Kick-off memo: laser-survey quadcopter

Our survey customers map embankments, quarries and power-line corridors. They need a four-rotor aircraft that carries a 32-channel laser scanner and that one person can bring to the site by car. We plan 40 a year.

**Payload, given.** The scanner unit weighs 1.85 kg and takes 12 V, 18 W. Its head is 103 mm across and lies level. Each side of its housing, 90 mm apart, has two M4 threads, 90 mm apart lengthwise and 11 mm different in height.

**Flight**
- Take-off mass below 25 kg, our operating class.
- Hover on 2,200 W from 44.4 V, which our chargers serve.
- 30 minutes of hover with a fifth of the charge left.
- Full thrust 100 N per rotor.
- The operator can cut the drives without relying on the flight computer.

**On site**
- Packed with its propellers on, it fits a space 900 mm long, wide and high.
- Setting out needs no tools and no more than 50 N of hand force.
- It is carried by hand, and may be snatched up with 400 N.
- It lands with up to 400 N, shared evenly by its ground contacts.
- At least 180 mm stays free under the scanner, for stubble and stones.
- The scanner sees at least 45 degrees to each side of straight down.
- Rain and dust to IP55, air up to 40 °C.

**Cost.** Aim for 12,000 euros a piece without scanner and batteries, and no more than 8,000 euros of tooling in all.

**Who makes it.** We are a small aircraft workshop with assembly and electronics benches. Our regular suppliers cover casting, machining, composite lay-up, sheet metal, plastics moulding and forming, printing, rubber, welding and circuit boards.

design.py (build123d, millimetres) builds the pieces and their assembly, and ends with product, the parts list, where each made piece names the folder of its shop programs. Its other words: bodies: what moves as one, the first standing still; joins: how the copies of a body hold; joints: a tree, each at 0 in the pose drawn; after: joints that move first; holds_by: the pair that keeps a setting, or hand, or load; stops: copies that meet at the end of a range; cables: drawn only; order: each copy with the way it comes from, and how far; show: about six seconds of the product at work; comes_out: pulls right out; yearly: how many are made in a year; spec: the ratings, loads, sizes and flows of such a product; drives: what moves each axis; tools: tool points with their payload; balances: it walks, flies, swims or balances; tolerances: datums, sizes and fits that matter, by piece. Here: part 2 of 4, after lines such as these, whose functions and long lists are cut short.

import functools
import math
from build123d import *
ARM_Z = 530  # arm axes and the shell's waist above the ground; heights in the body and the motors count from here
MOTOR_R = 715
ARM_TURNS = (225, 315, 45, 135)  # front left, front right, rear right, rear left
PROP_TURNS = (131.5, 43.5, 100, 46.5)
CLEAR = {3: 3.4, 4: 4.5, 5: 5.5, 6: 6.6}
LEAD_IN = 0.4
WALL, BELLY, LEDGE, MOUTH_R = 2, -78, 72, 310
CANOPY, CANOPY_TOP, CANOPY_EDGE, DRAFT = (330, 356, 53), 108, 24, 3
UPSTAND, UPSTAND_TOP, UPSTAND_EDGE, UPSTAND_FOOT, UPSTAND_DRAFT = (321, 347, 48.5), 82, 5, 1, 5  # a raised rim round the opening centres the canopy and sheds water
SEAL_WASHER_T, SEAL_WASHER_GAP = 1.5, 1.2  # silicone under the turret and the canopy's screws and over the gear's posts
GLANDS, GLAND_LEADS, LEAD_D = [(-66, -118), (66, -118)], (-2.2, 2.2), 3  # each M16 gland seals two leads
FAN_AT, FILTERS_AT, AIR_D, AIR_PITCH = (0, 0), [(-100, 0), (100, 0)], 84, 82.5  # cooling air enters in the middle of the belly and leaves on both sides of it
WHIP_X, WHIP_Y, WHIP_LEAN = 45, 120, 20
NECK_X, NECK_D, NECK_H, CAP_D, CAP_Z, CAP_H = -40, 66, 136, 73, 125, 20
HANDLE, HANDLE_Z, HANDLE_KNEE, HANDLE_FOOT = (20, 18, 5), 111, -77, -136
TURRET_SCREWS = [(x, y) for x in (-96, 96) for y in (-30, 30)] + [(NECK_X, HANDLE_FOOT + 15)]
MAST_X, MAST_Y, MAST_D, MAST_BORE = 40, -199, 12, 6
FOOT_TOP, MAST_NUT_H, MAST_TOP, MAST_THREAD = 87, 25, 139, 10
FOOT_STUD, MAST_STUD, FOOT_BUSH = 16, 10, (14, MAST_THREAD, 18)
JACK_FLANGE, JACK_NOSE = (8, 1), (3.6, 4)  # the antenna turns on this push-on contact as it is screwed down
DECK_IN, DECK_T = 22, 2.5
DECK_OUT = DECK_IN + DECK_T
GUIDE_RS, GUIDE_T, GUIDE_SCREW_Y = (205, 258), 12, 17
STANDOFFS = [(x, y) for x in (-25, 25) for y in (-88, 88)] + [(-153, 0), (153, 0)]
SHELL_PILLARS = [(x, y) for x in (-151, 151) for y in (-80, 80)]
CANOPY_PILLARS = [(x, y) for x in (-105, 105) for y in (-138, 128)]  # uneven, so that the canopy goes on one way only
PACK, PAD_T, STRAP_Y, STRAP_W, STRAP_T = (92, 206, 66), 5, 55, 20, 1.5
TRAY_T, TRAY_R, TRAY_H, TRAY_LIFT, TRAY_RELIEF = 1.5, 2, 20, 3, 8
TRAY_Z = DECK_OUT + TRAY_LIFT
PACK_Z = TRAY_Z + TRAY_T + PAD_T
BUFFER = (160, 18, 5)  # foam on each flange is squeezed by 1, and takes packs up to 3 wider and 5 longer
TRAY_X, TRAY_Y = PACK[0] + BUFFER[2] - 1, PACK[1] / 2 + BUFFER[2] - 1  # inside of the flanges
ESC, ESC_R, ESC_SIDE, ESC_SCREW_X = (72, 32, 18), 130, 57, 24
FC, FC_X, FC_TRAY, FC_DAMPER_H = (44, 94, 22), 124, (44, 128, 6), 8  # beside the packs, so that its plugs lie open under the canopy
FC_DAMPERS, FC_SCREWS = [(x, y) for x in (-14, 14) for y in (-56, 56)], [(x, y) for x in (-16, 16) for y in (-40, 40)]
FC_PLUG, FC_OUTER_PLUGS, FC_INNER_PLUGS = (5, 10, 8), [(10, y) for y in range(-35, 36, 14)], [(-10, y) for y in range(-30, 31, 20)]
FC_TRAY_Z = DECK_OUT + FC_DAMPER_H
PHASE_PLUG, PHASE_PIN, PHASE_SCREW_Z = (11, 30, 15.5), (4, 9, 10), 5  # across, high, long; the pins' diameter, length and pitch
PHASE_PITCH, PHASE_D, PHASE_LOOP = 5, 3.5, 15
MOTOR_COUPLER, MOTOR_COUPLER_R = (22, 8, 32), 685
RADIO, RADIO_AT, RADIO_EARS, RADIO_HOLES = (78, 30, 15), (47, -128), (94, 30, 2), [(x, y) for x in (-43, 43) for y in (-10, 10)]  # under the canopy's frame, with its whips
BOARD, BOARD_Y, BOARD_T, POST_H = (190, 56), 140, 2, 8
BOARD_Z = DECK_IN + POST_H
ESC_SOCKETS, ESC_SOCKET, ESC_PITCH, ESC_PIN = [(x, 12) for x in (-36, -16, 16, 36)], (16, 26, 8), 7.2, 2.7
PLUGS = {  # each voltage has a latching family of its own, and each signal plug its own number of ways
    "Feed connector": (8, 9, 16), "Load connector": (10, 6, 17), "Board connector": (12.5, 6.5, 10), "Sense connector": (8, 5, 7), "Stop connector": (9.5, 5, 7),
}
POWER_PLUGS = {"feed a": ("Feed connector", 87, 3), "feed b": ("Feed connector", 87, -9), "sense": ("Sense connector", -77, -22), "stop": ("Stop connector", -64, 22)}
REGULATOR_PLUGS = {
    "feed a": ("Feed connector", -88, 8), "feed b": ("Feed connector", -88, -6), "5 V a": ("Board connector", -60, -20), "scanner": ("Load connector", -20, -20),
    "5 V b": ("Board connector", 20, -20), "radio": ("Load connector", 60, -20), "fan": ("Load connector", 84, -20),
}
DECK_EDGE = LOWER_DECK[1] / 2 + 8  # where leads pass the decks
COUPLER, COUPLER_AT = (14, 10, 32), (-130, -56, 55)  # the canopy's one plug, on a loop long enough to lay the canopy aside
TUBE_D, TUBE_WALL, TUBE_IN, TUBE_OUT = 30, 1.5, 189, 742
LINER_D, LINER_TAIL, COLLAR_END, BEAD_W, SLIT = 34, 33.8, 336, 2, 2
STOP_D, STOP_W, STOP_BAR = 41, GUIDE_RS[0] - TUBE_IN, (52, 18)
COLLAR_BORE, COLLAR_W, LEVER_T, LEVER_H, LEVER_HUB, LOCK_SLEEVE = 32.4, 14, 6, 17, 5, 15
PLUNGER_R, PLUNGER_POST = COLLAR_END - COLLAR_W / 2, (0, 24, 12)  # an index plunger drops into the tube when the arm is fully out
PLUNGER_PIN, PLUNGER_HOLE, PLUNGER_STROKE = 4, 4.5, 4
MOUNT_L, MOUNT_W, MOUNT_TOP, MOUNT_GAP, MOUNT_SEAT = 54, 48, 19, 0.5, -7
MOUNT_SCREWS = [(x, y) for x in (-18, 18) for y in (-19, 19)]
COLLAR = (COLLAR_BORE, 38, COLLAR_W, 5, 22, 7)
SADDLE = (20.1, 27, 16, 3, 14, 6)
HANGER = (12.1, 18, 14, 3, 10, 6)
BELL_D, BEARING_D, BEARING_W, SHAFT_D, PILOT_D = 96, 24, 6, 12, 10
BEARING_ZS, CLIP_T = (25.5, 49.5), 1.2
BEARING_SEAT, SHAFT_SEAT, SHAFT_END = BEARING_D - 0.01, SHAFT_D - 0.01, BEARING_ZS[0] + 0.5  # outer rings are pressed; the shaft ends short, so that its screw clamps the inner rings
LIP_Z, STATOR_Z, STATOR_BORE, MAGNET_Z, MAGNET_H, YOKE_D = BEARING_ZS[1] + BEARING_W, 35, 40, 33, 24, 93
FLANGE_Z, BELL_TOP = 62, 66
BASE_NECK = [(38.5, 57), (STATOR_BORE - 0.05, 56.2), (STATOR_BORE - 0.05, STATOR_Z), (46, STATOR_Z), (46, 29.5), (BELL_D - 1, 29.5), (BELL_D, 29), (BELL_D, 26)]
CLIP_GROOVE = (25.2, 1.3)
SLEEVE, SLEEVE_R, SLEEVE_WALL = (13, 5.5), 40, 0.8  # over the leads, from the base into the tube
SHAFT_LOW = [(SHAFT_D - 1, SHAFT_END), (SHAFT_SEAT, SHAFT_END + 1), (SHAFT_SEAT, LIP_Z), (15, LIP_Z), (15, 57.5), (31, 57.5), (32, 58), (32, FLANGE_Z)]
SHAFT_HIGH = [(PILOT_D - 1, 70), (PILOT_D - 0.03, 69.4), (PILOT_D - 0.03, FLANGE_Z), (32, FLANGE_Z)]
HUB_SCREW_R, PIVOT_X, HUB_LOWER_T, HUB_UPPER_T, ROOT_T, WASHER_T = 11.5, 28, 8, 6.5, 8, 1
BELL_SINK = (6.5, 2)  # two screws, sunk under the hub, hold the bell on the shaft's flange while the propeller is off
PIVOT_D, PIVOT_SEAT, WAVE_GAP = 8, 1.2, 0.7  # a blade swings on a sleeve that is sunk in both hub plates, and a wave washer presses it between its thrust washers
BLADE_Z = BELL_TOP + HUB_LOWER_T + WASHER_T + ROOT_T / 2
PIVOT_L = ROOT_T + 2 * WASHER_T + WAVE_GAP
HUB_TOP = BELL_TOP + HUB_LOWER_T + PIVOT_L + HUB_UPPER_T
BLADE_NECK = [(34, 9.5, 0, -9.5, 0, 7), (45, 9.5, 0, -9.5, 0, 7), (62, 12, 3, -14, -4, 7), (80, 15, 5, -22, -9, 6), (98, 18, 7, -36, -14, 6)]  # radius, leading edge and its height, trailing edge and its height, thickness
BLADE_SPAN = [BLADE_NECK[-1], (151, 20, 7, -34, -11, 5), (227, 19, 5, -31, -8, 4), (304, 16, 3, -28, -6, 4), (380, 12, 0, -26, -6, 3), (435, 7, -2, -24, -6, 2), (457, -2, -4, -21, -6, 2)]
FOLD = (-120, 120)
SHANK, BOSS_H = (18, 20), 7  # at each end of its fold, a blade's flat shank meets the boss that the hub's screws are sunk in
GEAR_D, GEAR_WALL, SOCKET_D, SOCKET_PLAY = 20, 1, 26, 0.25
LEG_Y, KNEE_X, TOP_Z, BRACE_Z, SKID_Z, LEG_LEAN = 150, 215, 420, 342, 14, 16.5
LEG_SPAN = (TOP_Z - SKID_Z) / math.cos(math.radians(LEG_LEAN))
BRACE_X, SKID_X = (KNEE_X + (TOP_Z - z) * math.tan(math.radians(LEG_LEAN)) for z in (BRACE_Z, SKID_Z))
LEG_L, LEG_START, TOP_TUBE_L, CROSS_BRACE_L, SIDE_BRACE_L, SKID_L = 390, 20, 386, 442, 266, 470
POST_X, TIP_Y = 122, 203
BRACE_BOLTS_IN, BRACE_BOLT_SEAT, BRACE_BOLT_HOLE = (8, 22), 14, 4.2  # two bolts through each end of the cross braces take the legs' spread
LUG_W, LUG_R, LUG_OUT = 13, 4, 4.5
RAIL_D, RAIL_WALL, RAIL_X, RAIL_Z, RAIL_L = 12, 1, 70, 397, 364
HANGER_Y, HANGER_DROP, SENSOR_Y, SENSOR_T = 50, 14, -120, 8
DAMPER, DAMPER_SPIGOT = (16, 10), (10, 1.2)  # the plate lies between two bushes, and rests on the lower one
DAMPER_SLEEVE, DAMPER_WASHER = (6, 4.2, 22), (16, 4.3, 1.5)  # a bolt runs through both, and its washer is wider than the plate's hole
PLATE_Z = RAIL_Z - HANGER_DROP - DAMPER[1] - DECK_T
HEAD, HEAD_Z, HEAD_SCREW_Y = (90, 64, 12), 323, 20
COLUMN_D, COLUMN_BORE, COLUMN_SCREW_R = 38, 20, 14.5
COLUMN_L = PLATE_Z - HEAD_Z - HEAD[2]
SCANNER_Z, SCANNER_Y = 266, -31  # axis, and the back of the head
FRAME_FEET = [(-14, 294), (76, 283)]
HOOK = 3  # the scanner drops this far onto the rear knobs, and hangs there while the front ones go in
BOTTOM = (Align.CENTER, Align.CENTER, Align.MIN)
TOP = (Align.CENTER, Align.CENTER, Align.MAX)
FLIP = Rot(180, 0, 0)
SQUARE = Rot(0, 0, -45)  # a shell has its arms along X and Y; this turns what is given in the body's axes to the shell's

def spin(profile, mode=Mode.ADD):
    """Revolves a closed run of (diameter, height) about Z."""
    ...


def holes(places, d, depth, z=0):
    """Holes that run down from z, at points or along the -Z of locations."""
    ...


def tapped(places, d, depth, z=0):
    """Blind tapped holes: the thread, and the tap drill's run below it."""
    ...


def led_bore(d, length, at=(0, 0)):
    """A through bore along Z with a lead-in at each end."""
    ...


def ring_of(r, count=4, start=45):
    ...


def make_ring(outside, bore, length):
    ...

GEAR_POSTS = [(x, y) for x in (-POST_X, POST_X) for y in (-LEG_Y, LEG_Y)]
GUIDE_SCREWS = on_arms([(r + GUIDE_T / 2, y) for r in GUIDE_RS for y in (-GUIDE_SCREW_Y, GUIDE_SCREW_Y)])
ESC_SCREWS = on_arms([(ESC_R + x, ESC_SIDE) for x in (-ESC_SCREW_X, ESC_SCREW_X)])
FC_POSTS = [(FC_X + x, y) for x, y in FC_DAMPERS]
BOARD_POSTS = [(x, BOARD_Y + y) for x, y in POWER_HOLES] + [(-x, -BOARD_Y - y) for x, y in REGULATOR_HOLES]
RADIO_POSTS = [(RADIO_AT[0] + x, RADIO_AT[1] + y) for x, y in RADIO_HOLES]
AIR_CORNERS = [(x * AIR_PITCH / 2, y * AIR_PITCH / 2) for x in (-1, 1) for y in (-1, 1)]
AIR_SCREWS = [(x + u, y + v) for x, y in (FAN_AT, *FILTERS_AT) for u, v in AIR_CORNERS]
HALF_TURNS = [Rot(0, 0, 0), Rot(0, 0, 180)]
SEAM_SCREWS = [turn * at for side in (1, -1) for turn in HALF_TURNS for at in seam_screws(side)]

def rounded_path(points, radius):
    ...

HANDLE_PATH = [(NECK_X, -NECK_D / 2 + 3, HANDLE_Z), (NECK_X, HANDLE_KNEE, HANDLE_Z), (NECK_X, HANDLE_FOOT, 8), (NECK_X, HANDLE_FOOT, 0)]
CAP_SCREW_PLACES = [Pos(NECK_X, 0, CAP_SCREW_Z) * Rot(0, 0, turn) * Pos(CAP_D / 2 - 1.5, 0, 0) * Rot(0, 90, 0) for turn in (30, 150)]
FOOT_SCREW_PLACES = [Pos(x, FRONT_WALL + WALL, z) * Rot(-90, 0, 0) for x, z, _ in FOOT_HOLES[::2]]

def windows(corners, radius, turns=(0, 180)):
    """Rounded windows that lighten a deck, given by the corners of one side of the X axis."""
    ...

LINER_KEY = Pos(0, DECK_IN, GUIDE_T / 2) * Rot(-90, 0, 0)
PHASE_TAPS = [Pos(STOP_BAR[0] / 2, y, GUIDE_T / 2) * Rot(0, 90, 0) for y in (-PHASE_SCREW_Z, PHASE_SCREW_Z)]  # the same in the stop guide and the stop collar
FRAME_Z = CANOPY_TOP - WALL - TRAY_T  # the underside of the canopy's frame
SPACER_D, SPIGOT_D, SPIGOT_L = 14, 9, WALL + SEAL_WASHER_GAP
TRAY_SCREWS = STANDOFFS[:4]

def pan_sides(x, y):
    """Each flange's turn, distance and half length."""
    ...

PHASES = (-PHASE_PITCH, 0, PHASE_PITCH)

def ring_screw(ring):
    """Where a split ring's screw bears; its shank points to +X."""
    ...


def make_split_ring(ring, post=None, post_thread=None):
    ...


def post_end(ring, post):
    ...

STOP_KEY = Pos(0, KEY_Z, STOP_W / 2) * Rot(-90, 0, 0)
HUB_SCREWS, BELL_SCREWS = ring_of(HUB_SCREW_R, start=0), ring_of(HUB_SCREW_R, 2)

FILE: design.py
SHAFT_THREAD = 10


def make_motor_shaft():
    with BuildPart() as shaft:
        spin([(0, SHAFT_LOW[0][1]), *SHAFT_LOW, *SHAFT_HIGH[::-1], (0, SHAFT_HIGH[0][1])])
        tapped([Pos(0, 0, SHAFT_END) * FLIP], 5, SHAFT_THREAD)
        holes(HUB_SCREWS + BELL_SCREWS, 3, 8, FLANGE_Z)
    return shaft.part


BEARING_GAP = BEARING_ZS[1] - BEARING_ZS[0] - BEARING_W
BEARING_SPACER, SHAFT_SPACER, PIVOT_SLEEVE = (BEARING_D - 0.1, 21, BEARING_GAP), (15, 12.1, BEARING_GAP), (PIVOT_D - 0.05, 6.1, PIVOT_L + 2 * PIVOT_SEAT)  # outside, bore, length
PIVOT_EDGE = 0.3
SPACER_LIMIT = 0.02  # on the length of both spacers, so that the shaft's screw clamps the rings and not the balls


def make_bearing_spacer():
    return make_ring(*BEARING_SPACER)


def make_shaft_spacer():
    return make_ring(*SHAFT_SPACER)


def make_pivot_sleeve():
    with BuildPart() as sleeve:
        Cylinder(PIVOT_SLEEVE[0] / 2, PIVOT_SLEEVE[2], align=BOTTOM)
        chamfer(sleeve.edges().filter_by(GeomType.CIRCLE), PIVOT_EDGE)
        Hole(PIVOT_SLEEVE[1] / 2)
    return sleeve.part


def hub_outline():
    with BuildSketch() as outline:
        SlotCenterToCenter(2 * PIVOT_X, 28)
        Circle(18)
        fillet([v for v in outline.vertices() if 0.1 < abs(v.X) < PIVOT_X - 1 and abs(v.Y) > 1], 24)
    return outline.sketch


PIVOTS = [(-PIVOT_X, 0), (PIVOT_X, 0)]
HUB_EDGE, PIVOT_SINK, HUB_SINK = 5, 13.5, 6


def boss_outline():
    """Its four slanted faces are the blades' stops."""
    stop = [tuple(Vector(PIVOT_X, 0) + Vector(along, SHANK[1] / 2).rotate(Axis.Z, FOLD[1]))[:2] for along in (7.5, SHANK[0])]
    quarter = [*stop, (HUB_SINK / 2, HUB_SCREW_R + HUB_SINK / 2 + 1)]
    half = quarter + [(-x, y) for x, y in quarter[::-1]]
    with BuildSketch() as outline:
        Polygon(*half, *[(-x, -y) for x, y in half], align=None)
    return outline.sketch


def make_hub_plate():
    top = HUB_LOWER_T + BOSS_H
    with BuildPart() as plate:
        extrude(hub_outline(), HUB_LOWER_T)
        extrude(boss_outline(), top)
        led_bore(PILOT_D, top)
        holes(HUB_SCREWS, CLEAR[3], top, top)
        holes(HUB_SCREWS, HUB_SINK, BOSS_H, top)
        holes(PIVOTS, 6, HUB_LOWER_T, HUB_LOWER_T)
        holes(PIVOTS, PIVOT_D, PIVOT_SEAT, HUB_LOWER_T)
    return plate.part


def make_hub_cover():
    with BuildPart() as cover:
        extrude(hub_outline(), HUB_UPPER_T)
        fillet(cover.faces().sort_by(Axis.Z)[-1].edges(), HUB_EDGE)
        with Locations(*[(*p, HUB_UPPER_T) for p in PIVOTS]):
            CounterSinkHole(CLEAR[6] / 2, PIVOT_SINK / 2, counter_sink_angle=90)
        holes(PIVOTS, PIVOT_D, PIVOT_SEAT, PIVOT_SEAT)
        holes(HUB_SCREWS, HUB_SINK, HUB_UPPER_T, HUB_UPPER_T)  # the hub's screws pass, so that a propeller comes off whole
    return cover.part


def make_blade(way):
    """From its pivot along X; way is +1 for an anticlockwise rotor."""
    def aerofoil(r, lead, lead_z, trail, trail_z, thick):
        camber = 0 if lead_z == trail_z else 0.04 * (lead - trail)
        at = lambda f, side: Vector(r - PIVOT_X, way * (lead + (trail - lead) * f), lead_z + (trail_z - lead_z) * f + 4 * camber * f * (1 - f) + side * thick / 2)
        shape = [(0.03, 0.4), (0.12, 0.8), (0.3, 1), (0.6, 0.8), (0.85, 0.45), (1, 0.15)]
        points = [at(f, h) for f, h in shape[::-1]] + [at(0, 0)] + [at(f, -h) for f, h in shape]
        return Wire([Edge.make_spline(points, parameters=[-f ** 0.5 for f, _ in shape[::-1]] + [0] + [f ** 0.5 for f, _ in shape]), Edge.make_line(points[-1], points[0])])

    with BuildPart() as blade:
        Cylinder(12, ROOT_T)
        Box(*SHANK, ROOT_T, align=(Align.MIN, Align.CENTER, Align.CENTER))
        for rows in (BLADE_NECK, BLADE_SPAN):
            add(Solid.make_loft([aerofoil(*row) for row in rows], ruled=rows is BLADE_NECK))
        Hole(PIVOT_D / 2)
    return blade.part


def make_stator():
    """36 wound teeth on a stack of 20."""
    with BuildPart() as stator:
        with BuildSketch():
            Circle(41.6)
            with PolarLocations(26, 36, start_angle=5):
                Polygon((0, -0.8), (13.6, -2), (14.4, -0.6), (17, -0.6), (17, 0.6), (14.4, 0.6), (13.6, 2), (0, 0.8), align=None, mode=Mode.SUBTRACT)
            Circle(STATOR_BORE / 2, mode=Mode.SUBTRACT)
        extrude(amount=20)
        with Locations((0, 0, 10)), PolarLocations(33, 36):
            Box(12, 4.2, 27)
    return stator.part


def make_magnet_ring():
    """42 magnets in a steel yoke."""
    with BuildPart() as ring:
        with BuildSketch():
            Circle(YOKE_D / 2)
            Circle(YOKE_D / 2 - 2, mode=Mode.SUBTRACT)
            with PolarLocations(42, 42):
                Rectangle(3, 5, align=(Align.MIN, Align.CENTER))
        extrude(amount=MAGNET_H)
    return ring.part


def make_circlip():
    with BuildPart() as clip:
        with BuildSketch():
            Circle(CLIP_GROOVE[0] / 2)
            Circle(10, mode=Mode.SUBTRACT)
            Rectangle(BEARING_D, 5, align=(Align.MIN, Align.CENTER), mode=Mode.SUBTRACT)
        extrude(amount=CLIP_T)
    return clip.part


# ---------------------------------------------------------------- Landing gear

def socket(mouth, way, lug_side, depth, lugs, d=GEAR_D):
    """A clamping socket: where its mouth is, the way it opens, the side of its slit, its depth, and its screws' distances from the mouth."""
    return Plane(mouth, x_dir=lug_side, z_dir=way).location, depth, lugs, d


def lug_screws(sockets):
    return [at * Pos(d / 2 + LUG_OUT, LUG_W / 2, -z) * Rot(-90, 0, 0) for at, _, lugs, d in sockets for z in lugs]


def cut_sockets(sockets):
    """Adds the lugs, then bores, slits and drills each socket for its screw and heat-set insert."""
    for at, _, lugs, d in sockets:
        with Locations(*[at * Pos(d / 2 + LUG_OUT, 0, -z) * Rot(90, 0, 0) for z in lugs]):
            Cylinder(LUG_R, LUG_W)
            Box(LUG_OUT + 3, 2 * LUG_R, LUG_W, align=(Align.MAX, Align.CENTER, Align.CENTER))
    for at, depth, _, d in sockets:
        r = (d + SOCKET_PLAY) / 2
        holes([at], 2 * r, depth)
        with Locations(at):
            Cone(r, r + 0.6, 0.6, align=TOP, mode=Mode.SUBTRACT)
            Box(d + 4, SLIT, depth, align=(Align.MIN, Align.CENTER, Align.MAX), mode=Mode.SUBTRACT)
    for at in lug_screws(sockets):
        holes([at], CLEAR[3], LUG_W)
        holes([at * Pos(0, 0, -LUG_W / 2)], 4, LUG_W / 2)
        holes([at * FLIP, at * Pos(0, 0, -LUG_W)], 6, 8)


def barrel(start, way, length, d=SOCKET_D):
    with Locations(Plane(start, z_dir=way).location):
        Cylinder(d / 2, length, align=BOTTOM)


DOWN_LEG = Vector(0, 0, -1).rotate(Axis.Y, -LEG_LEAN)
OFF_LEG = Vector(1, 0, 0).rotate(Axis.Y, -LEG_LEAN)
ELBOW_TOP, ELBOW_LEG = 76, 58
ELBOW_SOCKETS = [
    socket((-ELBOW_TOP, 0, 0), (-1, 0, 0), (0, 0, 1), ELBOW_TOP - KNEE_X + TOP_TUBE_L / 2, (6, 30)),
    socket(DOWN_LEG * ELBOW_LEG, DOWN_LEG, OFF_LEG, ELBOW_LEG - LEG_START, (6, 22)),
]


def make_elbow():
    corners = [Vector(-ELBOW_TOP, 0, 0), Vector(0, 0, 0), DOWN_LEG * ELBOW_LEG]
    with BuildPart() as elbow:
        with BuildSketch(Plane.YZ.offset(-ELBOW_TOP)):
            Circle(SOCKET_D / 2)
        sweep(path=rounded_path(corners, 18))
        with BuildSketch(Plane.XZ):  # the web in the crook
            with BuildLine():
                a, b = (-ELBOW_TOP + 14, -11), DOWN_LEG * (ELBOW_LEG - 2) - OFF_LEG * 11
                Polyline(a, (-6, -6), (b.X, b.Z))
                RadiusArc(a, (b.X, b.Z), 66)
            make_face()
        extrude(amount=4, both=True)
        cut_sockets(ELBOW_SOCKETS)
    return elbow.part


CORNER_RING, CORNER_SIDE, CORNER_CROSS, CORNER_BANDS = 34, 96, 52, (7, 42)


def corner_sockets(hand):
    """hand is +1 where the side brace leaves toward +Y."""
    return [
        socket(DOWN_LEG * -CORNER_RING / 2, -DOWN_LEG, OFF_LEG, CORNER_RING, (6, CORNER_RING - 6)),
        socket((0, hand * CORNER_SIDE, 0), (0, hand, 0), (0, 0, -1), CORNER_SIDE - LEG_Y + SIDE_BRACE_L / 2, CORNER_BANDS),
        socket((-CORNER_CROSS, 0, 0), (-1, 0, 0), (0, 0, -1), CORNER_CROSS - BRACE_X + CROSS_BRACE_L / 2, (6,)),
    ]


def brace_bolts(hand):
    """Where the bolts through the cross brace bear on a corner."""
    return [Pos(CROSS_BRACE_L / 2 - inward - BRACE_X, -hand * BRACE_BOLT_SEAT, 0) * Rot(90 * hand, 0, 0) for inward in BRACE_BOLTS_IN]


def make_brace_corner(hand):
    with BuildPart() as corner:
        barrel(DOWN_LEG * -CORNER_RING / 2, DOWN_LEG, CORNER_RING, SOCKET_D + 1)
        barrel((0, 0, 0), (0, hand, 0), CORNER_SIDE)
        barrel((0, 0, 0), (-1, 0, 0), CORNER_CROSS, SOCKET_D - 1)
        for z in CORNER_BANDS:  # the raised bands of the side brace's sleeve
            barrel((0, hand * (CORNER_SIDE - z - 6), 0), (0, hand, 0), 12, SOCKET_D + 4)
        with Locations(*brace_bolts(hand)):
            Cylinder(5, 2 * BRACE_BOLT_SEAT, align=TOP)
        cut_sockets(corner_sockets(hand))
        holes(brace_bolts(hand), BRACE_BOLT_HOLE, 2 * BRACE_BOLT_SEAT)
    return corner.part


def make_right_brace_corner():
    return make_brace_corner(1)


def make_left_brace_corner():
    return make_brace_corner(-1)


TEE_L, TEE_H = 64, 56
TEE_SOCKETS = [
    socket((0, TEE_L / 2, 0), (0, 1, 0), (1, 0, 0), TEE_L, (7, TEE_L - 7)),
    socket((0, 0, TEE_H), (0, 0, 1), (1, 0, 0), TEE_H - LEG_SPAN + LEG_START + LEG_L, (7,)),
]


def make_skid_tee():
    with BuildPart() as tee:
        barrel((0, -TEE_L / 2, 0), (0, 1, 0), TEE_L)
        barrel((0, 0, 0), (0, 0, 1), TEE_H, SOCKET_D - 0.5)
        with BuildSketch(Plane.YZ):  # gussets
            Polygon((-27, 11), (27, 11), (11, 28), (-11, 28), align=None)
        extrude(amount=3, both=True)
        cut_sockets(TEE_SOCKETS)
    return tee.part


TIP_SOCKETS = [socket((0, 0, 0), (0, -1, 0), (0, 0, 1), SKID_L / 2 - TIP_Y, (16,))]


def make_skid_tip():
    """From its mouth along Y: a socket and an upturned toe."""
    with BuildPart() as tip:
        barrel((0, 0, 0), (0, 1, 0), 40)
        with BuildSketch(Plane.YZ) as side:
            Polygon((30, -SKID_Z), (66, -SKID_Z), (101, 32), (88, 43), (44, 15), (30, 13), align=None)
            fillet([v for v in side.vertices() if v.X > 80], 6)
            fillet([v for v in side.vertices() if 40 < v.X < 70], 20)
            for at, d in (((66, 13), 19), ((84, 28), 11)):
                with Locations(at):
                    Circle(d / 2, mode=Mode.SUBTRACT)
        extrude(amount=11, both=True)
        cut_sockets(TIP_SOCKETS)
    return tip.part


SADDLE_POST = (0, ARM_Z + BELLY - SEAL_WASHER_GAP - TOP_Z, SPACER_D)
HANGER_POST = (-90, HANGER_DROP, 12)


def make_gear_saddle():
    return make_split_ring(SADDLE, SADDLE_POST, 5)


def make_leg():
    return make_ring(GEAR_D, GEAR_D - 2 * GEAR_WALL, LEG_L)


def make_top_tube():
    return make_ring(GEAR_D, GEAR_D - 2 * GEAR_WALL, TOP_TUBE_L)


BRACE_HOLES = [Pos(0, GEAR_D / 2, z) * Rot(-90, 0, 0) for inward in BRACE_BOLTS_IN for z in (inward, CROSS_BRACE_L - inward)]


def make_cross_brace():
    with BuildPart() as brace:
        add(make_ring(GEAR_D, GEAR_D - 2 * GEAR_WALL, CROSS_BRACE_L))
        holes(BRACE_HOLES, BRACE_BOLT_HOLE, GEAR_D)
    return brace.part


def make_side_brace():
    return make_ring(GEAR_D, GEAR_D - 2 * GEAR_WALL, SIDE_BRACE_L)


def make_skid():
    return make_ring(GEAR_D, GEAR_D - 2 * GEAR_WALL, SKID_L)


# ---------------------------------------------------------------- Payload mount

def make_rail():
    return make_ring(RAIL_D, RAIL_D - 2 * RAIL_WALL, RAIL_L)


RAIL_DROP = TOP_Z - RAIL_Z
CROSS_SOCKETS = [socket((8, 0, 0), (1, 0, 0), (0, 0, 1), 16, (8,)), socket((0, 10, -RAIL_DROP), (0, 1, 0), (0, 0, -1), 20, (10,), RAIL_D)]


def make_rail_clamp():
    with BuildPart() as clamp:
        barrel((-8, 0, 0), (1, 0, 0), 16)
        barrel((0, -10, -RAIL_DROP), (0, 1, 0), 20, RAIL_D + 6)
        Box(14, 16, RAIL_DROP, align=TOP)
        cut_sockets(CROSS_SOCKETS)
    return clamp.part


def make_rail_hanger():
    return make_split_ring(HANGER, HANGER_POST, 4)


CAMERA_D, CAMERA_L, CAMERA_Y, CAMERA_DROP = 19, 36, -22, 6
CAMERA_SOCKETS = [socket((10, 0, 0), (1, 0, 0), (0, 1, 0), 20, (10,))]


def make_camera_holder():
    with BuildPart() as holder:
        barrel((-10, 0, 0), (1, 0, 0), 20)
        barrel((0, -6, -CAMERA_DROP / 2), (0, -1, 0), 10, 18)
        barrel((0, -13, -CAMERA_DROP), (0, -1, 0), 30, CAMERA_D + 5)
        with Locations(Pos(0, CAMERA_Y, -CAMERA_DROP) * Rot(90, 0, 0)):
            Cylinder(CAMERA_D / 2 + 0.2, CAMERA_L, align=BOTTOM, mode=Mode.SUBTRACT)
        holes([(0, CAMERA_Y - 6)], 5, 12, 8)
        cut_sockets(CAMERA_SOCKETS)
    return holder.part


PAYLOAD_DAMPERS = [(x, y) for x in (-RAIL_X, RAIL_X) for y in (-HANGER_Y, HANGER_Y)]
COLUMN_SCREWS = ring_of(COLUMN_SCREW_R)


def make_payload_plate():
    with BuildPart() as plate:
        with BuildSketch():
            RectangleRounded(2 * RAIL_X + 20, 2 * HANGER_Y + 20, 10)
            add(windows([(28, 10), (68, 34)], 6) + windows([(27, 18), (49, 52)], 6, (90, 270)), mode=Mode.SUBTRACT)
            Circle(COLUMN_BORE / 2, mode=Mode.SUBTRACT)
            for places, d in ((PAYLOAD_DAMPERS, DAMPER_SPIGOT[0]), (COLUMN_SCREWS, CLEAR[4])):
                with Locations(*places):
                    Circle(d / 2, mode=Mode.SUBTRACT)
        extrude(amount=DECK_T)
    return plate.part


COLUMN_THREAD = 11


def make_payload_column():
    with BuildPart() as column:
        Cylinder(COLUMN_D / 2, COLUMN_L, align=BOTTOM)
        chamfer(column.edges().filter_by(GeomType.CIRCLE), LEAD_IN)
        led_bore(COLUMN_BORE, COLUMN_L)
        tapped([at for p in COLUMN_SCREWS for at in (Pos(*p, COLUMN_L), Pos(*p) * FLIP)], 4, COLUMN_THREAD)
    return column.part


def head_outline():
    """An H: a hub, and a cheek for each side frame."""
    with BuildSketch() as outline:
        RectangleRounded(*HEAD[:2], 2)
        with GridLocations(0, HEAD[1], 1, 2):
            RectangleRounded(HEAD[0] - 30, 26, 8, mode=Mode.SUBTRACT)
    return outline.sketch


HEAD_TAPS = [Pos(side * HEAD[0] / 2, y, HEAD[2] / 2) * Rot(0, 90 * side, 0) for y in (-HEAD_SCREW_Y, HEAD_SCREW_Y) for side in (-1, 1)]
HEAD_THREAD = 11


def make_payload_head():
    with BuildPart() as head:
        extrude(head_outline(), HEAD[2])
        led_bore(COLUMN_BORE, HEAD[2])
        holes(COLUMN_SCREWS, CLEAR[4], HEAD[2], HEAD[2])
        tapped(HEAD_TAPS, 4, HEAD_THREAD)
    return head.part


def make_side_frame():
    """Drawn in (y, height): a bar on the head, with a hook at its rear end, and two struts down to the inertial unit."""
    top = HEAD_Z + HEAD[2] / 2
    with BuildPart() as frame:
        with BuildSketch():
            with Locations((0, top)):
                SlotOverall(HEAD[1], HEAD[2])
            with Locations((HEAD_SCREW_Y - CLEAR[4] / 2, top)):
                Rectangle(CLEAR[4], HEAD[2], align=(Align.MIN, Align.MAX), mode=Mode.SUBTRACT)
                with Locations((0, CLEAR[4] / 2 - HOOK)):
                    Rectangle(HEAD[1], HEAD[2], align=(Align.MIN, Align.MAX), mode=Mode.SUBTRACT)
            for foot in FRAME_FEET:
                SlotCenterPoint(((foot[0] + 2) / 2, (foot[1] + top) / 2), foot, 8)
            with Locations(*FRAME_FEET):
                Circle(6)
            with Locations(*FRAME_FEET, (-HEAD_SCREW_Y, top), (HEAD_SCREW_Y, top)):
                Circle(CLEAR[4] / 2, mode=Mode.SUBTRACT)
        extrude(amount=DECK_T)
    return frame.part


# ---------------------------------------------------------------- Bought units

def rounded_box(size, corner, edge=0):
    with BuildPart() as case:
        with BuildSketch():
            RectangleRounded(*size[:2], corner)
        extrude(amount=size[2])
        if edge:
            fillet(case.faces().sort_by(Axis.Z)[-1].edges(), edge)
    return case.part


def make_spun(profile):
    with BuildPart() as part:
        spin(profile)
    return part.part


UNIT_TAPS = [Pos(side * HEAD[0] / 2, y, z - SCANNER_Z) * Rot(0, 90 * side, 0) for y, z in FRAME_FEET for side in (-1, 1)]
UNIT_REAR, UNIT_BOSS_Z, UNIT_SOCKET_L = 86, 51, 8
UNIT_SOCKETS = [(Pos(x, UNIT_REAR + UNIT_SOCKET_L, 16) * Rot(-90, 0, 0), d, pitch) for x, d, pitch in ((5, 12, 1), (28, 6.35, 0.706))]  # M12 for the supply and SMA for the antenna, open to the rear
UNIT_PLUG_L = 20


def make_inertial_unit():
    """Inertial unit, receiver and logger behind the scanner's head, about the scanner's axis."""
    with BuildPart() as unit:
        barrel((0, SCANNER_Y, 0), (0, 1, 0), 43, 98)
        for y0, y1, width, z0, z1 in ((SCANNER_Y + 6, UNIT_REAR, HEAD[0], -23, 34), (12, 82, 62, -36, -20), (12, 60, 58, -46, -30), (SCANNER_Y + 2, 4, 24, -53, -40)):
            with BuildSketch(Plane.XZ.offset(-y1)):
                with Locations((0, (z0 + z1) / 2)):
                    RectangleRounded(width, z1 - z0, 2)
            extrude(amount=y1 - y0)
        barrel((0, 0, 40), (0, 0, 1), UNIT_BOSS_Z - 40, 18)
        for at, d, _ in UNIT_SOCKETS:
            with Locations(at):
                Cylinder(d / 2, UNIT_SOCKET_L, align=TOP)
        holes(UNIT_TAPS, 4, 10)
    return unit.part


def make_unit_plug(d):
    """An angled plug whose nut screws on a socket of that diameter; its lead leaves toward -Y."""
    with BuildPart() as plug:
        spin([(d, 2 - UNIT_SOCKET_L), (d + 3, 2 - UNIT_SOCKET_L), (d + 3, 4), (d + 1, 4), (d + 1, UNIT_PLUG_L), (0, UNIT_PLUG_L), (0, 0), (d, 0)])
        barrel((0, 0, UNIT_PLUG_L - 7), (0, -1, 0), UNIT_PLUG_L, d)
    return plug.part


def make_scanner_base():
    with BuildPart() as base:
        spin([(0, 0), (101, 0), (103, 1), (103, 23), (102, 24), (16.1, 24), (16.1, 10), (0, 10)])
        with Locations((-50, 0, 2)):  # the outlet of its lead to the inertial unit
            Box(7, 8, 18, align=(Align.MAX, Align.CENTER, Align.CENTER))
    return base.part


def make_scanner_rotor():
    """The spinning optics."""
    with BuildPart() as rotor:
        spin([(0, 10), (16, 10), (16, 26), (88, 26), (88, 68), (0, 68)])
        for side in (-1, 1):
            with Locations((side * 46, 0, 47)):
                Box(20, 70, 34, mode=Mode.SUBTRACT)
            for y in (-12, 12):
                barrel((side * 36, y, 47), (side, 0, 0), 3, 20)
    return rotor.part


PHASE_PINS = [((STOP_BAR[0] + PHASE_PLUG[0]) / 2, side * PHASE_PIN[2]) for side in (-1, 0, 1)]
PHASE_SCREWS = [at * Pos(0, 0, PHASE_PLUG[0]) for at in PHASE_TAPS]


def phase_block():
    """The body of a phase plug or socket, on the side of its stop collar or stop guide."""
    with BuildPart() as block:
        with BuildSketch():
            with Locations(PHASE_PINS[1]):
                RectangleRounded(*PHASE_PLUG[:2], 1.5)
        extrude(amount=PHASE_PLUG[2])
        holes(PHASE_SCREWS, 3.2, PHASE_PLUG[0])
    return block.part


def make_phase_plug():
    with BuildPart() as plug:
        add(phase_block())
        with Locations(*[(*p, PHASE_PLUG[2]) for p in PHASE_PINS]):
            Cylinder(PHASE_PIN[0] / 2, PHASE_PIN[1], align=BOTTOM)
        chamfer(plug.edges().group_by(Axis.Z)[-1], 0.8)
    return plug.part


def make_phase_socket():
    with BuildPart() as block:
        add(phase_block())
        with Locations(*[Pos(*p) * FLIP for p in PHASE_PINS]):
            CounterSinkHole(PHASE_PIN[0] / 2 + 0.1, PHASE_PIN[0] / 2 + 0.8, PHASE_PIN[1] + 1, 90)
    return block.part


PLUNGER_NOSE, PLUNGER_H = 7.5, 8


def make_plunger_body():
    """Its spring is left out."""
    bore = PLUNGER_PIN + 0.1
    return make_spun([(bore, -PLUNGER_NOSE), (6, -PLUNGER_NOSE), (6, 0), (10, 0), (10, PLUNGER_H), (bore, PLUNGER_H), (bore, 3 + PLUNGER_STROKE), (7, 3 + PLUNGER_STROKE), (7, 1), (bore, 1)])


def make_plunger_pin():
    d, tip = PLUNGER_PIN, -PLUNGER_NOSE - PLUNGER_STROKE
    return make_spun([(0, tip), (d - 0.8, tip), (d, tip + 0.4), (d, 1), (6.5, 1), (6.5, 3), (d, 3), (d, PLUNGER_H), (8, PLUNGER_H), (12, PLUNGER_H + 4), (12, PLUNGER_H + 6), (10, PLUNGER_H + 7), (0, PLUNGER_H + 7)])


SLEEVE_PATH = [(SLEEVE_R, 0, BASE_NECK[4][1]), (SLEEVE_R, 0, 0), (SLEEVE_R - 24, 0, 0)]


def make_motor_sleeve():
    with BuildPart() as sleeve:
        with BuildSketch(Plane(SLEEVE_PATH[0], x_dir=(0, 1, 0), z_dir=(0, 0, -1))):
            SlotOverall(*SLEEVE)
            SlotOverall(*[size - 2 * SLEEVE_WALL for size in SLEEVE], mode=Mode.SUBTRACT)
        sweep(path=rounded_path(SLEEVE_PATH, 12))
    return sleeve.part


def make_speed_controller():
    with BuildPart() as case:
        add(rounded_box(ESC, 2))
        with Locations((0, 0, ESC[2])), GridLocations(0, 4, 1, 7):
            Box(ESC[0], 2, 3, align=TOP, mode=Mode.SUBTRACT)
        holes([Pos(x, 0) * FLIP for x in (-ESC_SCREW_X, ESC_SCREW_X)], 3, 7)
    return case.part


def make_flight_controller():
    """Its keyed, latching plugs are drawn with it."""
    with BuildPart() as case:
        add(rounded_box(FC, 4, 2))
        with Locations(*[(*p, FC[2]) for p in FC_OUTER_PLUGS + FC_INNER_PLUGS]):
            Box(*FC_PLUG, align=BOTTOM)
        holes([Pos(*p) * FLIP for p in FC_SCREWS], 3, 7)
    return case.part


def make_radio():
    """Its back lies on the canopy's frame, which takes its heat."""
    with BuildPart() as case:
        add(rounded_box(RADIO, 4, 2))
        add(Pos(0, 0, POST_H - TRAY_T) * rounded_box(RADIO_EARS, 4))
        holes(RADIO_HOLES, 3.2, RADIO[2], RADIO[2])
    return case.part


def make_grommet():
    """It lines the hole through the canopy and its frame, and shuts the handle's duct round the receiver's lead."""
    return make_spun([(3, -1.5), (11, -1.5), (11, 0), (7.5, 0), (7.5, 3), (6.5, 3.5), (3, 3.5)])


def make_filter(size, rotor=False):
    """A louvred housing for the belly, with a fan's hub and blades if it has them; its mat is left out."""
    with BuildPart() as case:
        add(rounded_box(size, 5))
        holes([(0, 0)], AIR_D, size[2], size[2])
        with GridLocations(0, 6, 1, 14):
            Box(AIR_D + 4, 2, 4, align=BOTTOM)
        if rotor:
            with Locations((0, 0, size[2])):
                Cylinder(18, 30, align=TOP)
                Box(AIR_D + 4, 5, 3, align=TOP)
            with Locations((0, 0, size[2] - 16)), PolarLocations(28, 5):
                Box(25, 24, 1.5, rotation=(35, 0, 0))
        holes([Pos(*p) * FLIP for p in AIR_CORNERS], 4, 10)
    return case.part


def make_height_sensor():
    with BuildPart() as sensor:
        add(rounded_box((46, 30, SENSOR_T), 3))
        with Locations((-15, 0, 0)):
            Box(16, 26, 13, align=TOP)
        holes([(0, 0)], CLEAR[4], SENSOR_T, SENSOR_T)
        holes([(0, 0)], 8, SENSOR_T - 5, SENSOR_T - 5)
    return sensor.part

ANTENNA_SEAT = MAST_STUD + JACK_FLANGE[1] + 0.5


def make_survey_antenna():
    d, deep = JACK_NOSE[0] + 0.1, ANTENNA_SEAT + JACK_NOSE[1]
    return make_spun([(MAST_THREAD, 0), (50, 0), (50, 3), (43, 4), (40, 69), (35, 72), (0, 72), (0, deep), (d, deep), (d, ANTENNA_SEAT), (MAST_THREAD, ANTENNA_SEAT)])


def make_antenna_jack():
    (flange_d, flange_t), (d, nose), body = JACK_FLANGE, JACK_NOSE, MAST_BORE - 0.1
    return make_spun([(0, -10), (body, -10), (body, 0), (flange_d, 0), (flange_d, flange_t), (d, flange_t), (d, flange_t + nose), (0, flange_t + nose)])


def make_whip():
    """A bulkhead socket, and a whip that leans toward +X; its cable leaves under the canopy."""
    with BuildPart() as whip:
        spin([(0, -12), (6, -12), (6, 0), (11, 0), (11, 14), (0, 14)])
        with Locations((0, 0, 14)):
            Sphere(5.2)
            with Locations(Rot(0, WHIP_LEAN, 0)):
                Cone(4.5, 1.8, 124, align=BOTTOM)
    return whip.part


def make_strap():
    with BuildPart() as strap:
        with BuildSketch(Plane.XZ):
            RectangleRounded(2 * (TRAY_X + TRAY_T + STRAP_T), PACK_Z + PACK[2] - TRAY_Z + 2 * STRAP_T, 3.5 + STRAP_T, align=(Align.CENTER, Align.MIN))
            offset(amount=-STRAP_T, mode=Mode.SUBTRACT)
        extrude(amount=STRAP_W / 2, both=True)
    return strap.part


def make_controller_damper():
    """A rubber bobbin: a tapped end at z = 0 and a stud opposite."""
    h = FC_DAMPER_H
    return make_spun([(0, 4.5), (3, 4.5), (3, 0), (10, 0), (10, 1.5), (8, h / 2), (10, h - 1.5), (10, h), (3, h), (3, h + 6), (0, h + 6)])


def make_payload_damper():
    (d, h), (spigot_d, spigot_h), bore = DAMPER, DAMPER_SPIGOT, DAMPER_SLEEVE[0]
    return make_spun([(bore, -spigot_h), (spigot_d, -spigot_h), (spigot_d, 0), (d, 0), (d, h - 4), (d - 4, h), (bore, h)])


# ---------------------------------------------------------------- Standard parts

def make_screw(kind, d, length):
    head = {
        "ISO4762": [(k := {3: 5.5, 4: 7, 5: 8.5}.get(d, 10), 0), (k, 0.9 * d), (0.9 * k, d), (0, d)],
        "ISO7380": [(1.9 * d, 0), (1.9 * d, 0.08 * d), (1.73 * d, 0.22 * d), (1.3 * d, 0.42 * d), (0.77 * d, 0.55 * d), (0, 0.55 * d)],
        "ISO10642": [(2.24 * d, 0), (0, 0)],
        "ISO4026": [(0, 0)],
        "TAPPING": [(5.5, 0), (5.5, 1.4), (3.6, 2.4), (0, 2.4)],
    }[kind]
    tip = [(0.6, -length), (d, 2.3 - length)] if kind == "TAPPING" else [(0.77 * d, -length), (d, 0.12 * d - length)]
    with BuildPart() as screw:
        spin([(0, -length), *tip, (d, -0.62 * d if kind == "ISO10642" else 0), *head])
        with BuildSketch(Plane.XY.offset(head[-1][1])):  # the socket or recess
            if kind == "TAPPING":
                for turn in (0, 90):
                    Rectangle(3, 0.7, rotation=turn)
            else:
                RegularPolygon({"ISO4762": 0.8, "ISO4026": 0.5}.get(kind, 0.63) * d / 2, 6, major_radius=False)
        extrude(amount=-0.4 * d, mode=Mode.SUBTRACT)
    return screw.part


def make_nut(d, flats, height):
    with BuildPart() as nut:
        with BuildSketch():
            RegularPolygon(flats / 2, 6, major_radius=False)
            Circle(d / 2, mode=Mode.SUBTRACT)
        extrude(amount=height)
    return nut.part


def make_insert(outside, d, length):
    return make_spun([(d, 0), (outside, 0), (outside, -length), (d, -length)])


def make_dowel(d, length):
    return make_spun([(0, 0), (0.8 * d, 0), (d, 0.1 * d), (d, length - 0.1 * d), (0.8 * d, length), (0, length)])


def make_gland():
    """M16, with a slit insert for two leads."""
    with BuildPart() as gland:
        add(make_nut(16, 19, 3.5))
        spin([(10, -8), (16, -8), (16, 5.5), (21, 5.5), (21, 19), (15, 25), (0, 25), (0, 15), (10, 15)])
        holes([(x, 0) for x in GLAND_LEADS], LEAD_D, 10, 25)
    return gland.part


def make_o_ring(bore, cord):
    with BuildPart() as ring:
        Torus((bore + cord) / 2, cord / 2)
    return ring.part


# ---------------------------------------------------------------- Places

BODY = Pos(0, 0, ARM_Z)
SHELL = BODY * SQUARE.inverse()
ROOF = BODY * Pos(0, 0, CANOPY_TOP)
SOLE_Z = CANOPY_TOP + SEAL_WASHER_GAP
SOLE = BODY * Pos(0, 0, SOLE_Z)
ALONG = Plane.YZ.location  # lays a piece's Z along an arm, its Y upward
ARMS = [BODY * Rot(0, 0, turn) for turn in ARM_TURNS]
MOTORS = [arm * Pos(MOTOR_R, 0, 0) for arm in ARMS]
ROTORS = [Pos(motor.position) * Rot(0, 0, turn) for motor, turn in zip(MOTORS, PROP_TURNS)]
BLADES = [[rotor * Rot(0, 0, turn) * Pos(PIVOT_X, 0, BLADE_Z) for turn in (0, 180)] for rotor in ROTORS]
COLLARS = [arm * Pos(COLLAR_END, 0, 0) * Rot(0, 0, 180) * ALONG for arm in ARMS]
LEVERS = [at * ring_screw(COLLAR) * Pos(0, 0, LOCK_SLEEVE) for at in COLLARS]
PLUNGERS = [at * post_end(COLLAR, PLUNGER_POST) for at in COLLARS]
STOP_COLLARS, STOP_GUIDES, ARM_GUIDES = ([arm * Pos(r, 0, 0) * ALONG for arm in ARMS] for r in (TUBE_IN, *GUIDE_RS))
GEAR_CORNERS = [Rot(0, 0, turn) * Pos(0, y, 0) for turn in (0, 180) for y in (-LEG_Y, LEG_Y)]  # front right, rear right, rear left, front left
LEAN = Rot(0, -LEG_LEAN, 0)
ELBOWS = [at * Pos(KNEE_X, 0, TOP_Z) for at in GEAR_CORNERS]
CORNERS = [at * Pos(BRACE_X, 0, BRACE_Z) for at in GEAR_CORNERS]
BRACE_BOLTS = [at * bolt for k, at in enumerate(CORNERS) for bolt in brace_bolts(1 - k % 2 * 2)]
TEES = [at * Pos(SKID_X, 0, SKID_Z) * LEAN for at in GEAR_CORNERS]
TIPS = [Pos(x, 0, SKID_Z) * Rot(0, 0, turn) * Pos(0, TIP_Y, 0) for x in (SKID_X, -SKID_X) for turn in (180, 0)]
SADDLES = [Plane((x, y, TOP_Z), x_dir=(0, 0, 1), z_dir=(y, 0, 0)).location * Pos(0, 0, -SADDLE[2] / 2) for x, y in GEAR_POSTS]
RAIL_CLAMPS = [Pos(x, y, TOP_Z) for x in (-RAIL_X, RAIL_X) for y in (-LEG_Y, LEG_Y)]
HANGERS = [Pos(x, y + HANGER[2] / 2, RAIL_Z) * Plane.XZ.location for x, y in PAYLOAD_DAMPERS + [(RAIL_X, SENSOR_Y)]]
CAMERA = Pos(0, -LEG_Y, BRACE_Z)
SCANNER = Pos(0, SCANNER_Y, SCANNER_Z) * Rot(90, 0, 0)
SENSOR = Pos(RAIL_X, SENSOR_Y, RAIL_Z - HANGER_DROP - SENSOR_T)
UNIT_PLUGS = [Pos(0, 0, SCANNER_Z) * at for at, _, _ in UNIT_SOCKETS]
WASHER_Z = RAIL_Z - HANGER_DROP - DAMPER_SLEEVE[2] - DAMPER_WASHER[2]  # under the payload's dampers
POWER, REGULATOR = (BODY * turn * Pos(0, BOARD_Y, BOARD_Z + BOARD_T) for turn in HALF_TURNS)  # the boards' upper faces
BOARD_PLUGS = [(piece, board, at * Pos(x, y)) for board, at, table in (("Power board-1", POWER, POWER_PLUGS), ("Regulator board-1", REGULATOR, REGULATOR_PLUGS)) for piece, x, y in table.values()]
CONTROLLER = BODY * Pos(FC_X, 0, FC_TRAY_Z)
BUFFERS = [BODY * Rot(0, 0, turn) * Pos(reach, 0, TRAY_Z + TRAY_R + TRAY_T + BUFFER[1] / 2) * Rot(0, 0, 180) * ALONG for turn, reach, _ in pan_sides(TRAY_X, TRAY_Y)]
FRAME_X = HEAD[0] / 2 + DECK_T

# Each printed fitting's copy, place and sockets
FITTINGS = [
    *[(f"Elbow-{k + 1}", at, ELBOW_SOCKETS) for k, at in enumerate(ELBOWS)],
    *[(f"{('Right', 'Left')[k % 2]} brace corner-{k // 2 + 1}", at, corner_sockets(1 - k % 2 * 2)) for k, at in enumerate(CORNERS)],
    *[(f"Skid tee-{k + 1}", at, TEE_SOCKETS) for k, at in enumerate(TEES)],
    *[(f"Skid tip-{k + 1}", at, TIP_SOCKETS) for k, at in enumerate(TIPS)],
    *[(f"Rail clamp-{k + 1}", at, CROSS_SOCKETS) for k, at in enumerate(RAIL_CLAMPS)],
    ("Camera holder-1", CAMERA, CAMERA_SOCKETS),
]
LUGS = [(name, at * screw) for name, at, sockets in FITTINGS for screw in lug_screws(sockets)]


def at_height(points, z, turn=Rot(), frame=BODY):
    return [frame * Pos(*p, z) * turn for p in points]


def on_side(side, y, z):
    """A screw's place on the outside of a side frame."""
    return Pos(side * FRAME_X, y, z) * Rot(0, 90 * side, 0)


# Every screw in a metal thread takes medium threadlocker; the payload's knobs have a nylon patch, and the canopy's screws are held by their silicone washers
SCREWS = {  # standard, thread, length, places
    "Lug screw": ("ISO4762", 3, 12, [at for _, at in LUGS]),
    "Ring screw": ("ISO4762", 3, 12, [at * ring_screw(SADDLE) for at in SADDLES] + [at * ring_screw(HANGER) for at in HANGERS]),
    "Brace bolt": ("ISO4762", 4, 35, BRACE_BOLTS),
    "Gear bolt": ("ISO4762", 5, 70, at_height(GEAR_POSTS, -DECK_IN)),
    "Lower deck screw": ("ISO7380", 4, 10, at_height(GUIDE_SCREWS + STANDOFFS, -DECK_OUT, FLIP)),
    "Upper deck screw": ("ISO7380", 4, 10, at_height(GUIDE_SCREWS + STANDOFFS[4:], DECK_OUT)),
    "Pillar screw": ("ISO7380", 4, 10, at_height(SHELL_PILLARS + CANOPY_PILLARS, DECK_IN, FLIP)),
    "Shell screw": ("ISO7380", 4, 10, at_height(SHELL_PILLARS, UPSTAND_TOP)),
    "Seam screw": ("ISO7380", 3, 10, [SHELL * at for at in SEAM_SCREWS]),
    "Filter screw": ("ISO7380", 4, 10, at_height(AIR_SCREWS, BELLY, FLIP)),
    "Tray screw": ("ISO7380", 4, 16, at_height(TRAY_SCREWS, TRAY_Z + TRAY_T)),
    "Speed controller screw": ("ISO7380", 3, 8, at_height(ESC_SCREWS, -DECK_OUT, FLIP)),
    "Flight controller screw": ("ISO7380", 3, 8, at_height(FC_SCREWS, 0, FLIP, CONTROLLER)),
    "Damper screw": ("ISO7380", 3, 6, at_height(FC_POSTS, DECK_IN, FLIP)),
    "Radio screw": ("ISO7380", 3, 6, at_height(RADIO_POSTS, -WALL - POST_H - RADIO_EARS[2], FLIP, ROOF)),
    "Board screw": ("ISO7380", 3, 6, at_height(BOARD_POSTS, BOARD_Z + BOARD_T)),
    "Lock stud": ("ISO4026", 5, 35, [at * Pos(0, 0, LEVER_T) for at in LEVERS]),  # locked in the collar's far ear; the lever is its nut
    "Key screw": ("ISO4762", 4, 8, [at * STOP_KEY for at in STOP_COLLARS]),  # it pins the stop collar to the tube
    "Liner key": ("ISO4026", 4, 6, [at * LINER_KEY * Pos(0, 0, -0.5) for at in STOP_GUIDES]),
    "Phase screw": ("ISO7380", 3, 16, [at * screw for at in STOP_COLLARS + STOP_GUIDES for screw in PHASE_SCREWS]),
    "Mount screw": ("ISO4762", 4, 35, [at for motor in MOTORS for at in at_height(MOUNT_SCREWS, MOUNT_SEAT, FLIP, motor)]),
    "Shaft screw": ("ISO7380", 5, 10, [rotor * Pos(0, 0, BEARING_ZS[0] - 1.2) * FLIP for rotor in ROTORS]),  # it takes the lift and no torque
    "Bell screw": ("ISO7380", 3, 6, [at for rotor in ROTORS for at in at_height(BELL_SCREWS, BELL_TOP - BELL_SINK[1], frame=rotor)]),
    "Hub screw": ("ISO4762", 3, 16, [at for rotor in ROTORS for at in at_height(HUB_SCREWS, BELL_TOP + HUB_LOWER_T, frame=rotor)]),
    "Blade bolt": ("ISO10642", 6, 25, [at * Pos(0, 0, HUB_TOP - BLADE_Z) for pair in BLADES for at in pair]),  # drawn to 3 N m on its sleeve
    "Turret screw": ("ISO7380", 4, 12, at_height(TURRET_SCREWS, FRAME_Z, FLIP)),
    "Cap screw": ("TAPPING", 2.9, 9.5, [SOLE * at for at in CAP_SCREW_PLACES]),
    "Foot screw": ("TAPPING", 2.9, 13, [BODY * at for at in FOOT_SCREW_PLACES]),
    "Plate screw": ("ISO7380", 4, 30, at_height(PAYLOAD_DAMPERS, WASHER_Z, FLIP, Pos())),
    "Column screw": ("ISO7380", 4, 10, at_height(COLUMN_SCREWS, PLATE_Z + DECK_T, frame=Pos())),
    "Head screw": ("ISO7380", 4, 20, at_height(COLUMN_SCREWS, HEAD_Z, FLIP, Pos())),
    "Frame screw": ("ISO7380", 4, 10, [on_side(side, y, z) for y, z in FRAME_FEET for side in (-1, 1)]),
    "Sensor screw": ("ISO7380", 4, 10, [SENSOR * Pos(0, 0, SENSOR_T - 5) * FLIP]),
}


def screws(name):
    *size, places = SCREWS[name]
    return copies(make_screw(*size), places)


def plugs(name):
    return copies(rounded_box(PLUGS[name], 0.5), [at for piece, _, at in BOARD_PLUGS if piece == name])


def copies(piece, places):
    return [at * piece for at in places]


# ---------------------------------------------------------------- Harness

BLACK, RED, GREY = "black rubber", "#b3261e plastic", "dark grey plastic"
ESC_Z, THROTTLE_Z, SUPPLY_Z, LOW_Z = ESC[2] / 2 - DECK_IN - 1, -33, -43, -52  # the speed controllers' terminals, and three tiers of leads under the lower deck
BOARD_TOP, FC_TOP = BOARD_Z + BOARD_T, FC_TRAY_Z + DECK_T + FC[2] + FC_PLUG[2]


def lead(d, finish, corners, frame=BODY, body="frame"):
    """A cable along straight runs, its corners rounded."""
    points = [(frame * Pos(*p)).position for p in corners]
    ways = [(b - a).normalized() for a, b in zip(points, points[1:])]
    through = [(points[0], ways[0])]
    for corner, before, after in zip(points[1:], ways, ways[1:]):
        reach = 3.4 * d * math.tan(math.radians(before.get_angle(after)) / 2)
        through += [(corner - before * reach, before), (corner + after * reach, after)]
    through.append((points[-1], ways[-1]))
    through = [b for a, b in zip([None] + through, through) if a is None or (b[0] - a[0]).length > 0.5]
    return {"d": d, "finish": finish, "through": [[body, list(p), list(way)] for p, way in through]}


def from_plug(board, table, name, height, x=0):
    """Up from one of a board's plugs to that height."""
    piece, *at = table[name]
    place = tuple((board * Pos(*at)).position + Vector(x, 0))[:2]
    return [(*place, BOARD_TOP + PLUGS[piece][2]), (*place, height)]


def from_power(*where):
    return from_plug(POWER, POWER_PLUGS, *where)


def from_regulator(*where):
    return from_plug(REGULATOR, REGULATOR_PLUGS, *where)


def to_controller(k, height):
    """Down from that height into one of the flight controller's inner plugs."""
    x, y = FC_INNER_PLUGS[k]
    return [(FC_X + x, y, height), (FC_X + x, y, FC_TOP)]


def up_to_controller(k, z):
    """From a tier under the lower deck, round both decks' edges, into one of the flight controller's outer plugs."""
    x, y = FC_OUTER_PLUGS[k]
    return [(DECK_EDGE - 24, y, z), (DECK_EDGE, y, z), (DECK_EDGE, y, DECK_OUT), (FC_X + x + 18, y, FC_TOP + 11), (FC_X + x, y, FC_TOP + 11), (FC_X + x, y, FC_TOP)]


def over_edge(start, side):
    """On from a plug, over the decks' front (-1) or rear (+1) edge, and down to the lowest tier."""
    x, _, z = start[-1]
    return [*start, (x, side * DECK_EDGE, z), (x, side * DECK_EDGE, LOW_Z)]


def arm_leads(k):
    """The phase leads ride with the arm, and meet the body's at the phase plug, so that nothing has to flex as it is stowed."""
    arm, body, cables = ARMS[k - 1], f"arm {k}", []
    side, loop, outlet = PHASE_PINS[1][0] - 2, TUBE_IN - PHASE_LOOP, GUIDE_RS[0] + PHASE_PLUG[2] - 3
    for y in PHASES:
        packed, drop, esc_end = y * (PHASE_D + 0.1) / PHASE_PITCH, MOTOR_R + SLEEVE_R, ESC_R + ESC[0] / 2
        cables += [
            lead(PHASE_D, BLACK, [(drop, packed, STATOR_Z - 3.5), (drop, packed, 0), (MOTOR_COUPLER_R + MOTOR_COUPLER[2], packed, 0)], arm, body),
            lead(PHASE_D, BLACK, [(MOTOR_COUPLER_R, y, 0), (MOTOR_COUPLER_R - 20, y, 0), (MOTOR_COUPLER_R - 80, 0, y), (loop, 0, y), (loop, side, y), (TUBE_IN, side, y)], arm, body),
            lead(PHASE_D, BLACK, [(outlet, STOP_BAR[0] / 2 + PHASE_PLUG[0], y), (outlet, 48, y), (esc_end + 14, ESC_SIDE + y, ESC_Z + 4 + y), (esc_end, ESC_SIDE + y, ESC_Z)], arm),
        ]
    return cables


def drive_leads(k):
    """A speed controller's supply pair and throttle lead drop through its window and run under the lower deck."""
    def drop(r, z):
        flank = ESC_SIDE + ESC[1] / 2
        return [tuple((Rot(0, 0, ARM_TURNS[k - 1]) * Pos(r, s, height)).position) for s, height in ((flank, ESC_Z), (flank + 15, ESC_Z), (flank + 15, z))]

    (x, y), esc_start, z = ESC_SOCKETS[(1, 3, 2, 0)[k - 1]], ESC_R - ESC[0] / 2, BOARD_TOP + ESC_SOCKET[2] / 2
    mouth, cables = BOARD_Y + y + ESC_SOCKET[1], []
    for finish, way in ((RED, -1), (BLACK, 1)):
        lane, low = x + way * ESC_PITCH / 2, SUPPLY_Z - 4.4 * (way == (-1) ** (k + 1))
        round_fan = [(3 * way - 62, side * 70, low) for side in (-1, 1)] * (k == 1)
        cables.append(lead(4.2, finish, [*drop(esc_start + 8 - 3 * way, low), *round_fan, (lane, 165, low), (lane, mouth + 14.5, low), (lane, mouth + 14.5, z), (lane, mouth, z)]))
    way = [(*p, THROTTLE_Z) for p in ([(40, -141)], [], [], [(-60, 62), (60, 62)])[k - 1]]
    return cables + [lead(2.5, GREY, [*drop(esc_start + 17, THROTTLE_Z), *way, *up_to_controller((1, 2, 4, 3)[k - 1], THROTTLE_Z)[k == 2:]])]


def canopy_leads():
    """Radio, whips and receiver stay with the canopy; two leads run round a long loop to its coupler, and three on from there."""
    (x, y, z), (radio_x, radio_y), radio_z, roof = COUPLER_AT, RADIO_AT, FRAME_Z - RADIO[2] + 3, CANOPY_TOP - 9
    left, right, rear, front = radio_x - RADIO[0] / 2, radio_x + RADIO[0] / 2, y + COUPLER[2] / 2, y - COUPLER[2] / 2
    loop = lambda lane: [(lane, -95, z + 26), (lane, 90, z + 26), (lane, 90, z), (lane, rear, z)]
    handle = [(NECK_X, -25, SOLE_Z + HANDLE_Z), *[(u, v, SOLE_Z + w) for u, v, w in HANDLE_PATH[1:3]], (NECK_X, HANDLE_FOOT, radio_z - 6)]
    return [
        lead(3.5, BLACK, [(left, radio_y + 4, radio_z), (-80, radio_y + 8, radio_z), (-100, -112, z + 26), *loop(x + 3)]),
        lead(2.8, BLACK, [*handle, (-85, radio_y, radio_z - 6), *loop(x - 3)]),
        lead(2.5, BLACK, [(right, radio_y + 4, radio_z), (right + 12, radio_y + 4, radio_z), (110, -105, roof), (110, WHIP_Y - 8, roof), (WHIP_X + 3, WHIP_Y, roof)]),
        lead(2.5, BLACK, [(right, radio_y, radio_z), (right + 14, radio_y, radio_z), (114, -108, roof), (114, WHIP_Y + 20, roof), (-WHIP_X, WHIP_Y + 20, roof), (-WHIP_X, WHIP_Y + 3, roof)]),
        lead(2.8, RED, [(x - 4, front, z), (x - 4, -104, z), (-100, -126, 66), *from_regulator("radio", 66)[::-1]]),
        lead(2.8, GREY, [(x, front, z), (x, -96, z), (-104, -112, 74), (FC_X - 10, -112, 74), (FC_X - 10, -80, FC_TOP + 20), *to_controller(2, FC_TOP + 20)]),
        lead(2, GREY, [(x + 4, front, z), (x + 4, -90, z), (x + 18, -90, 36), (x + 18, 100, 36), (x + 12, 146, 50), *from_power("stop", 50, -2)[::-1]]),
    ]
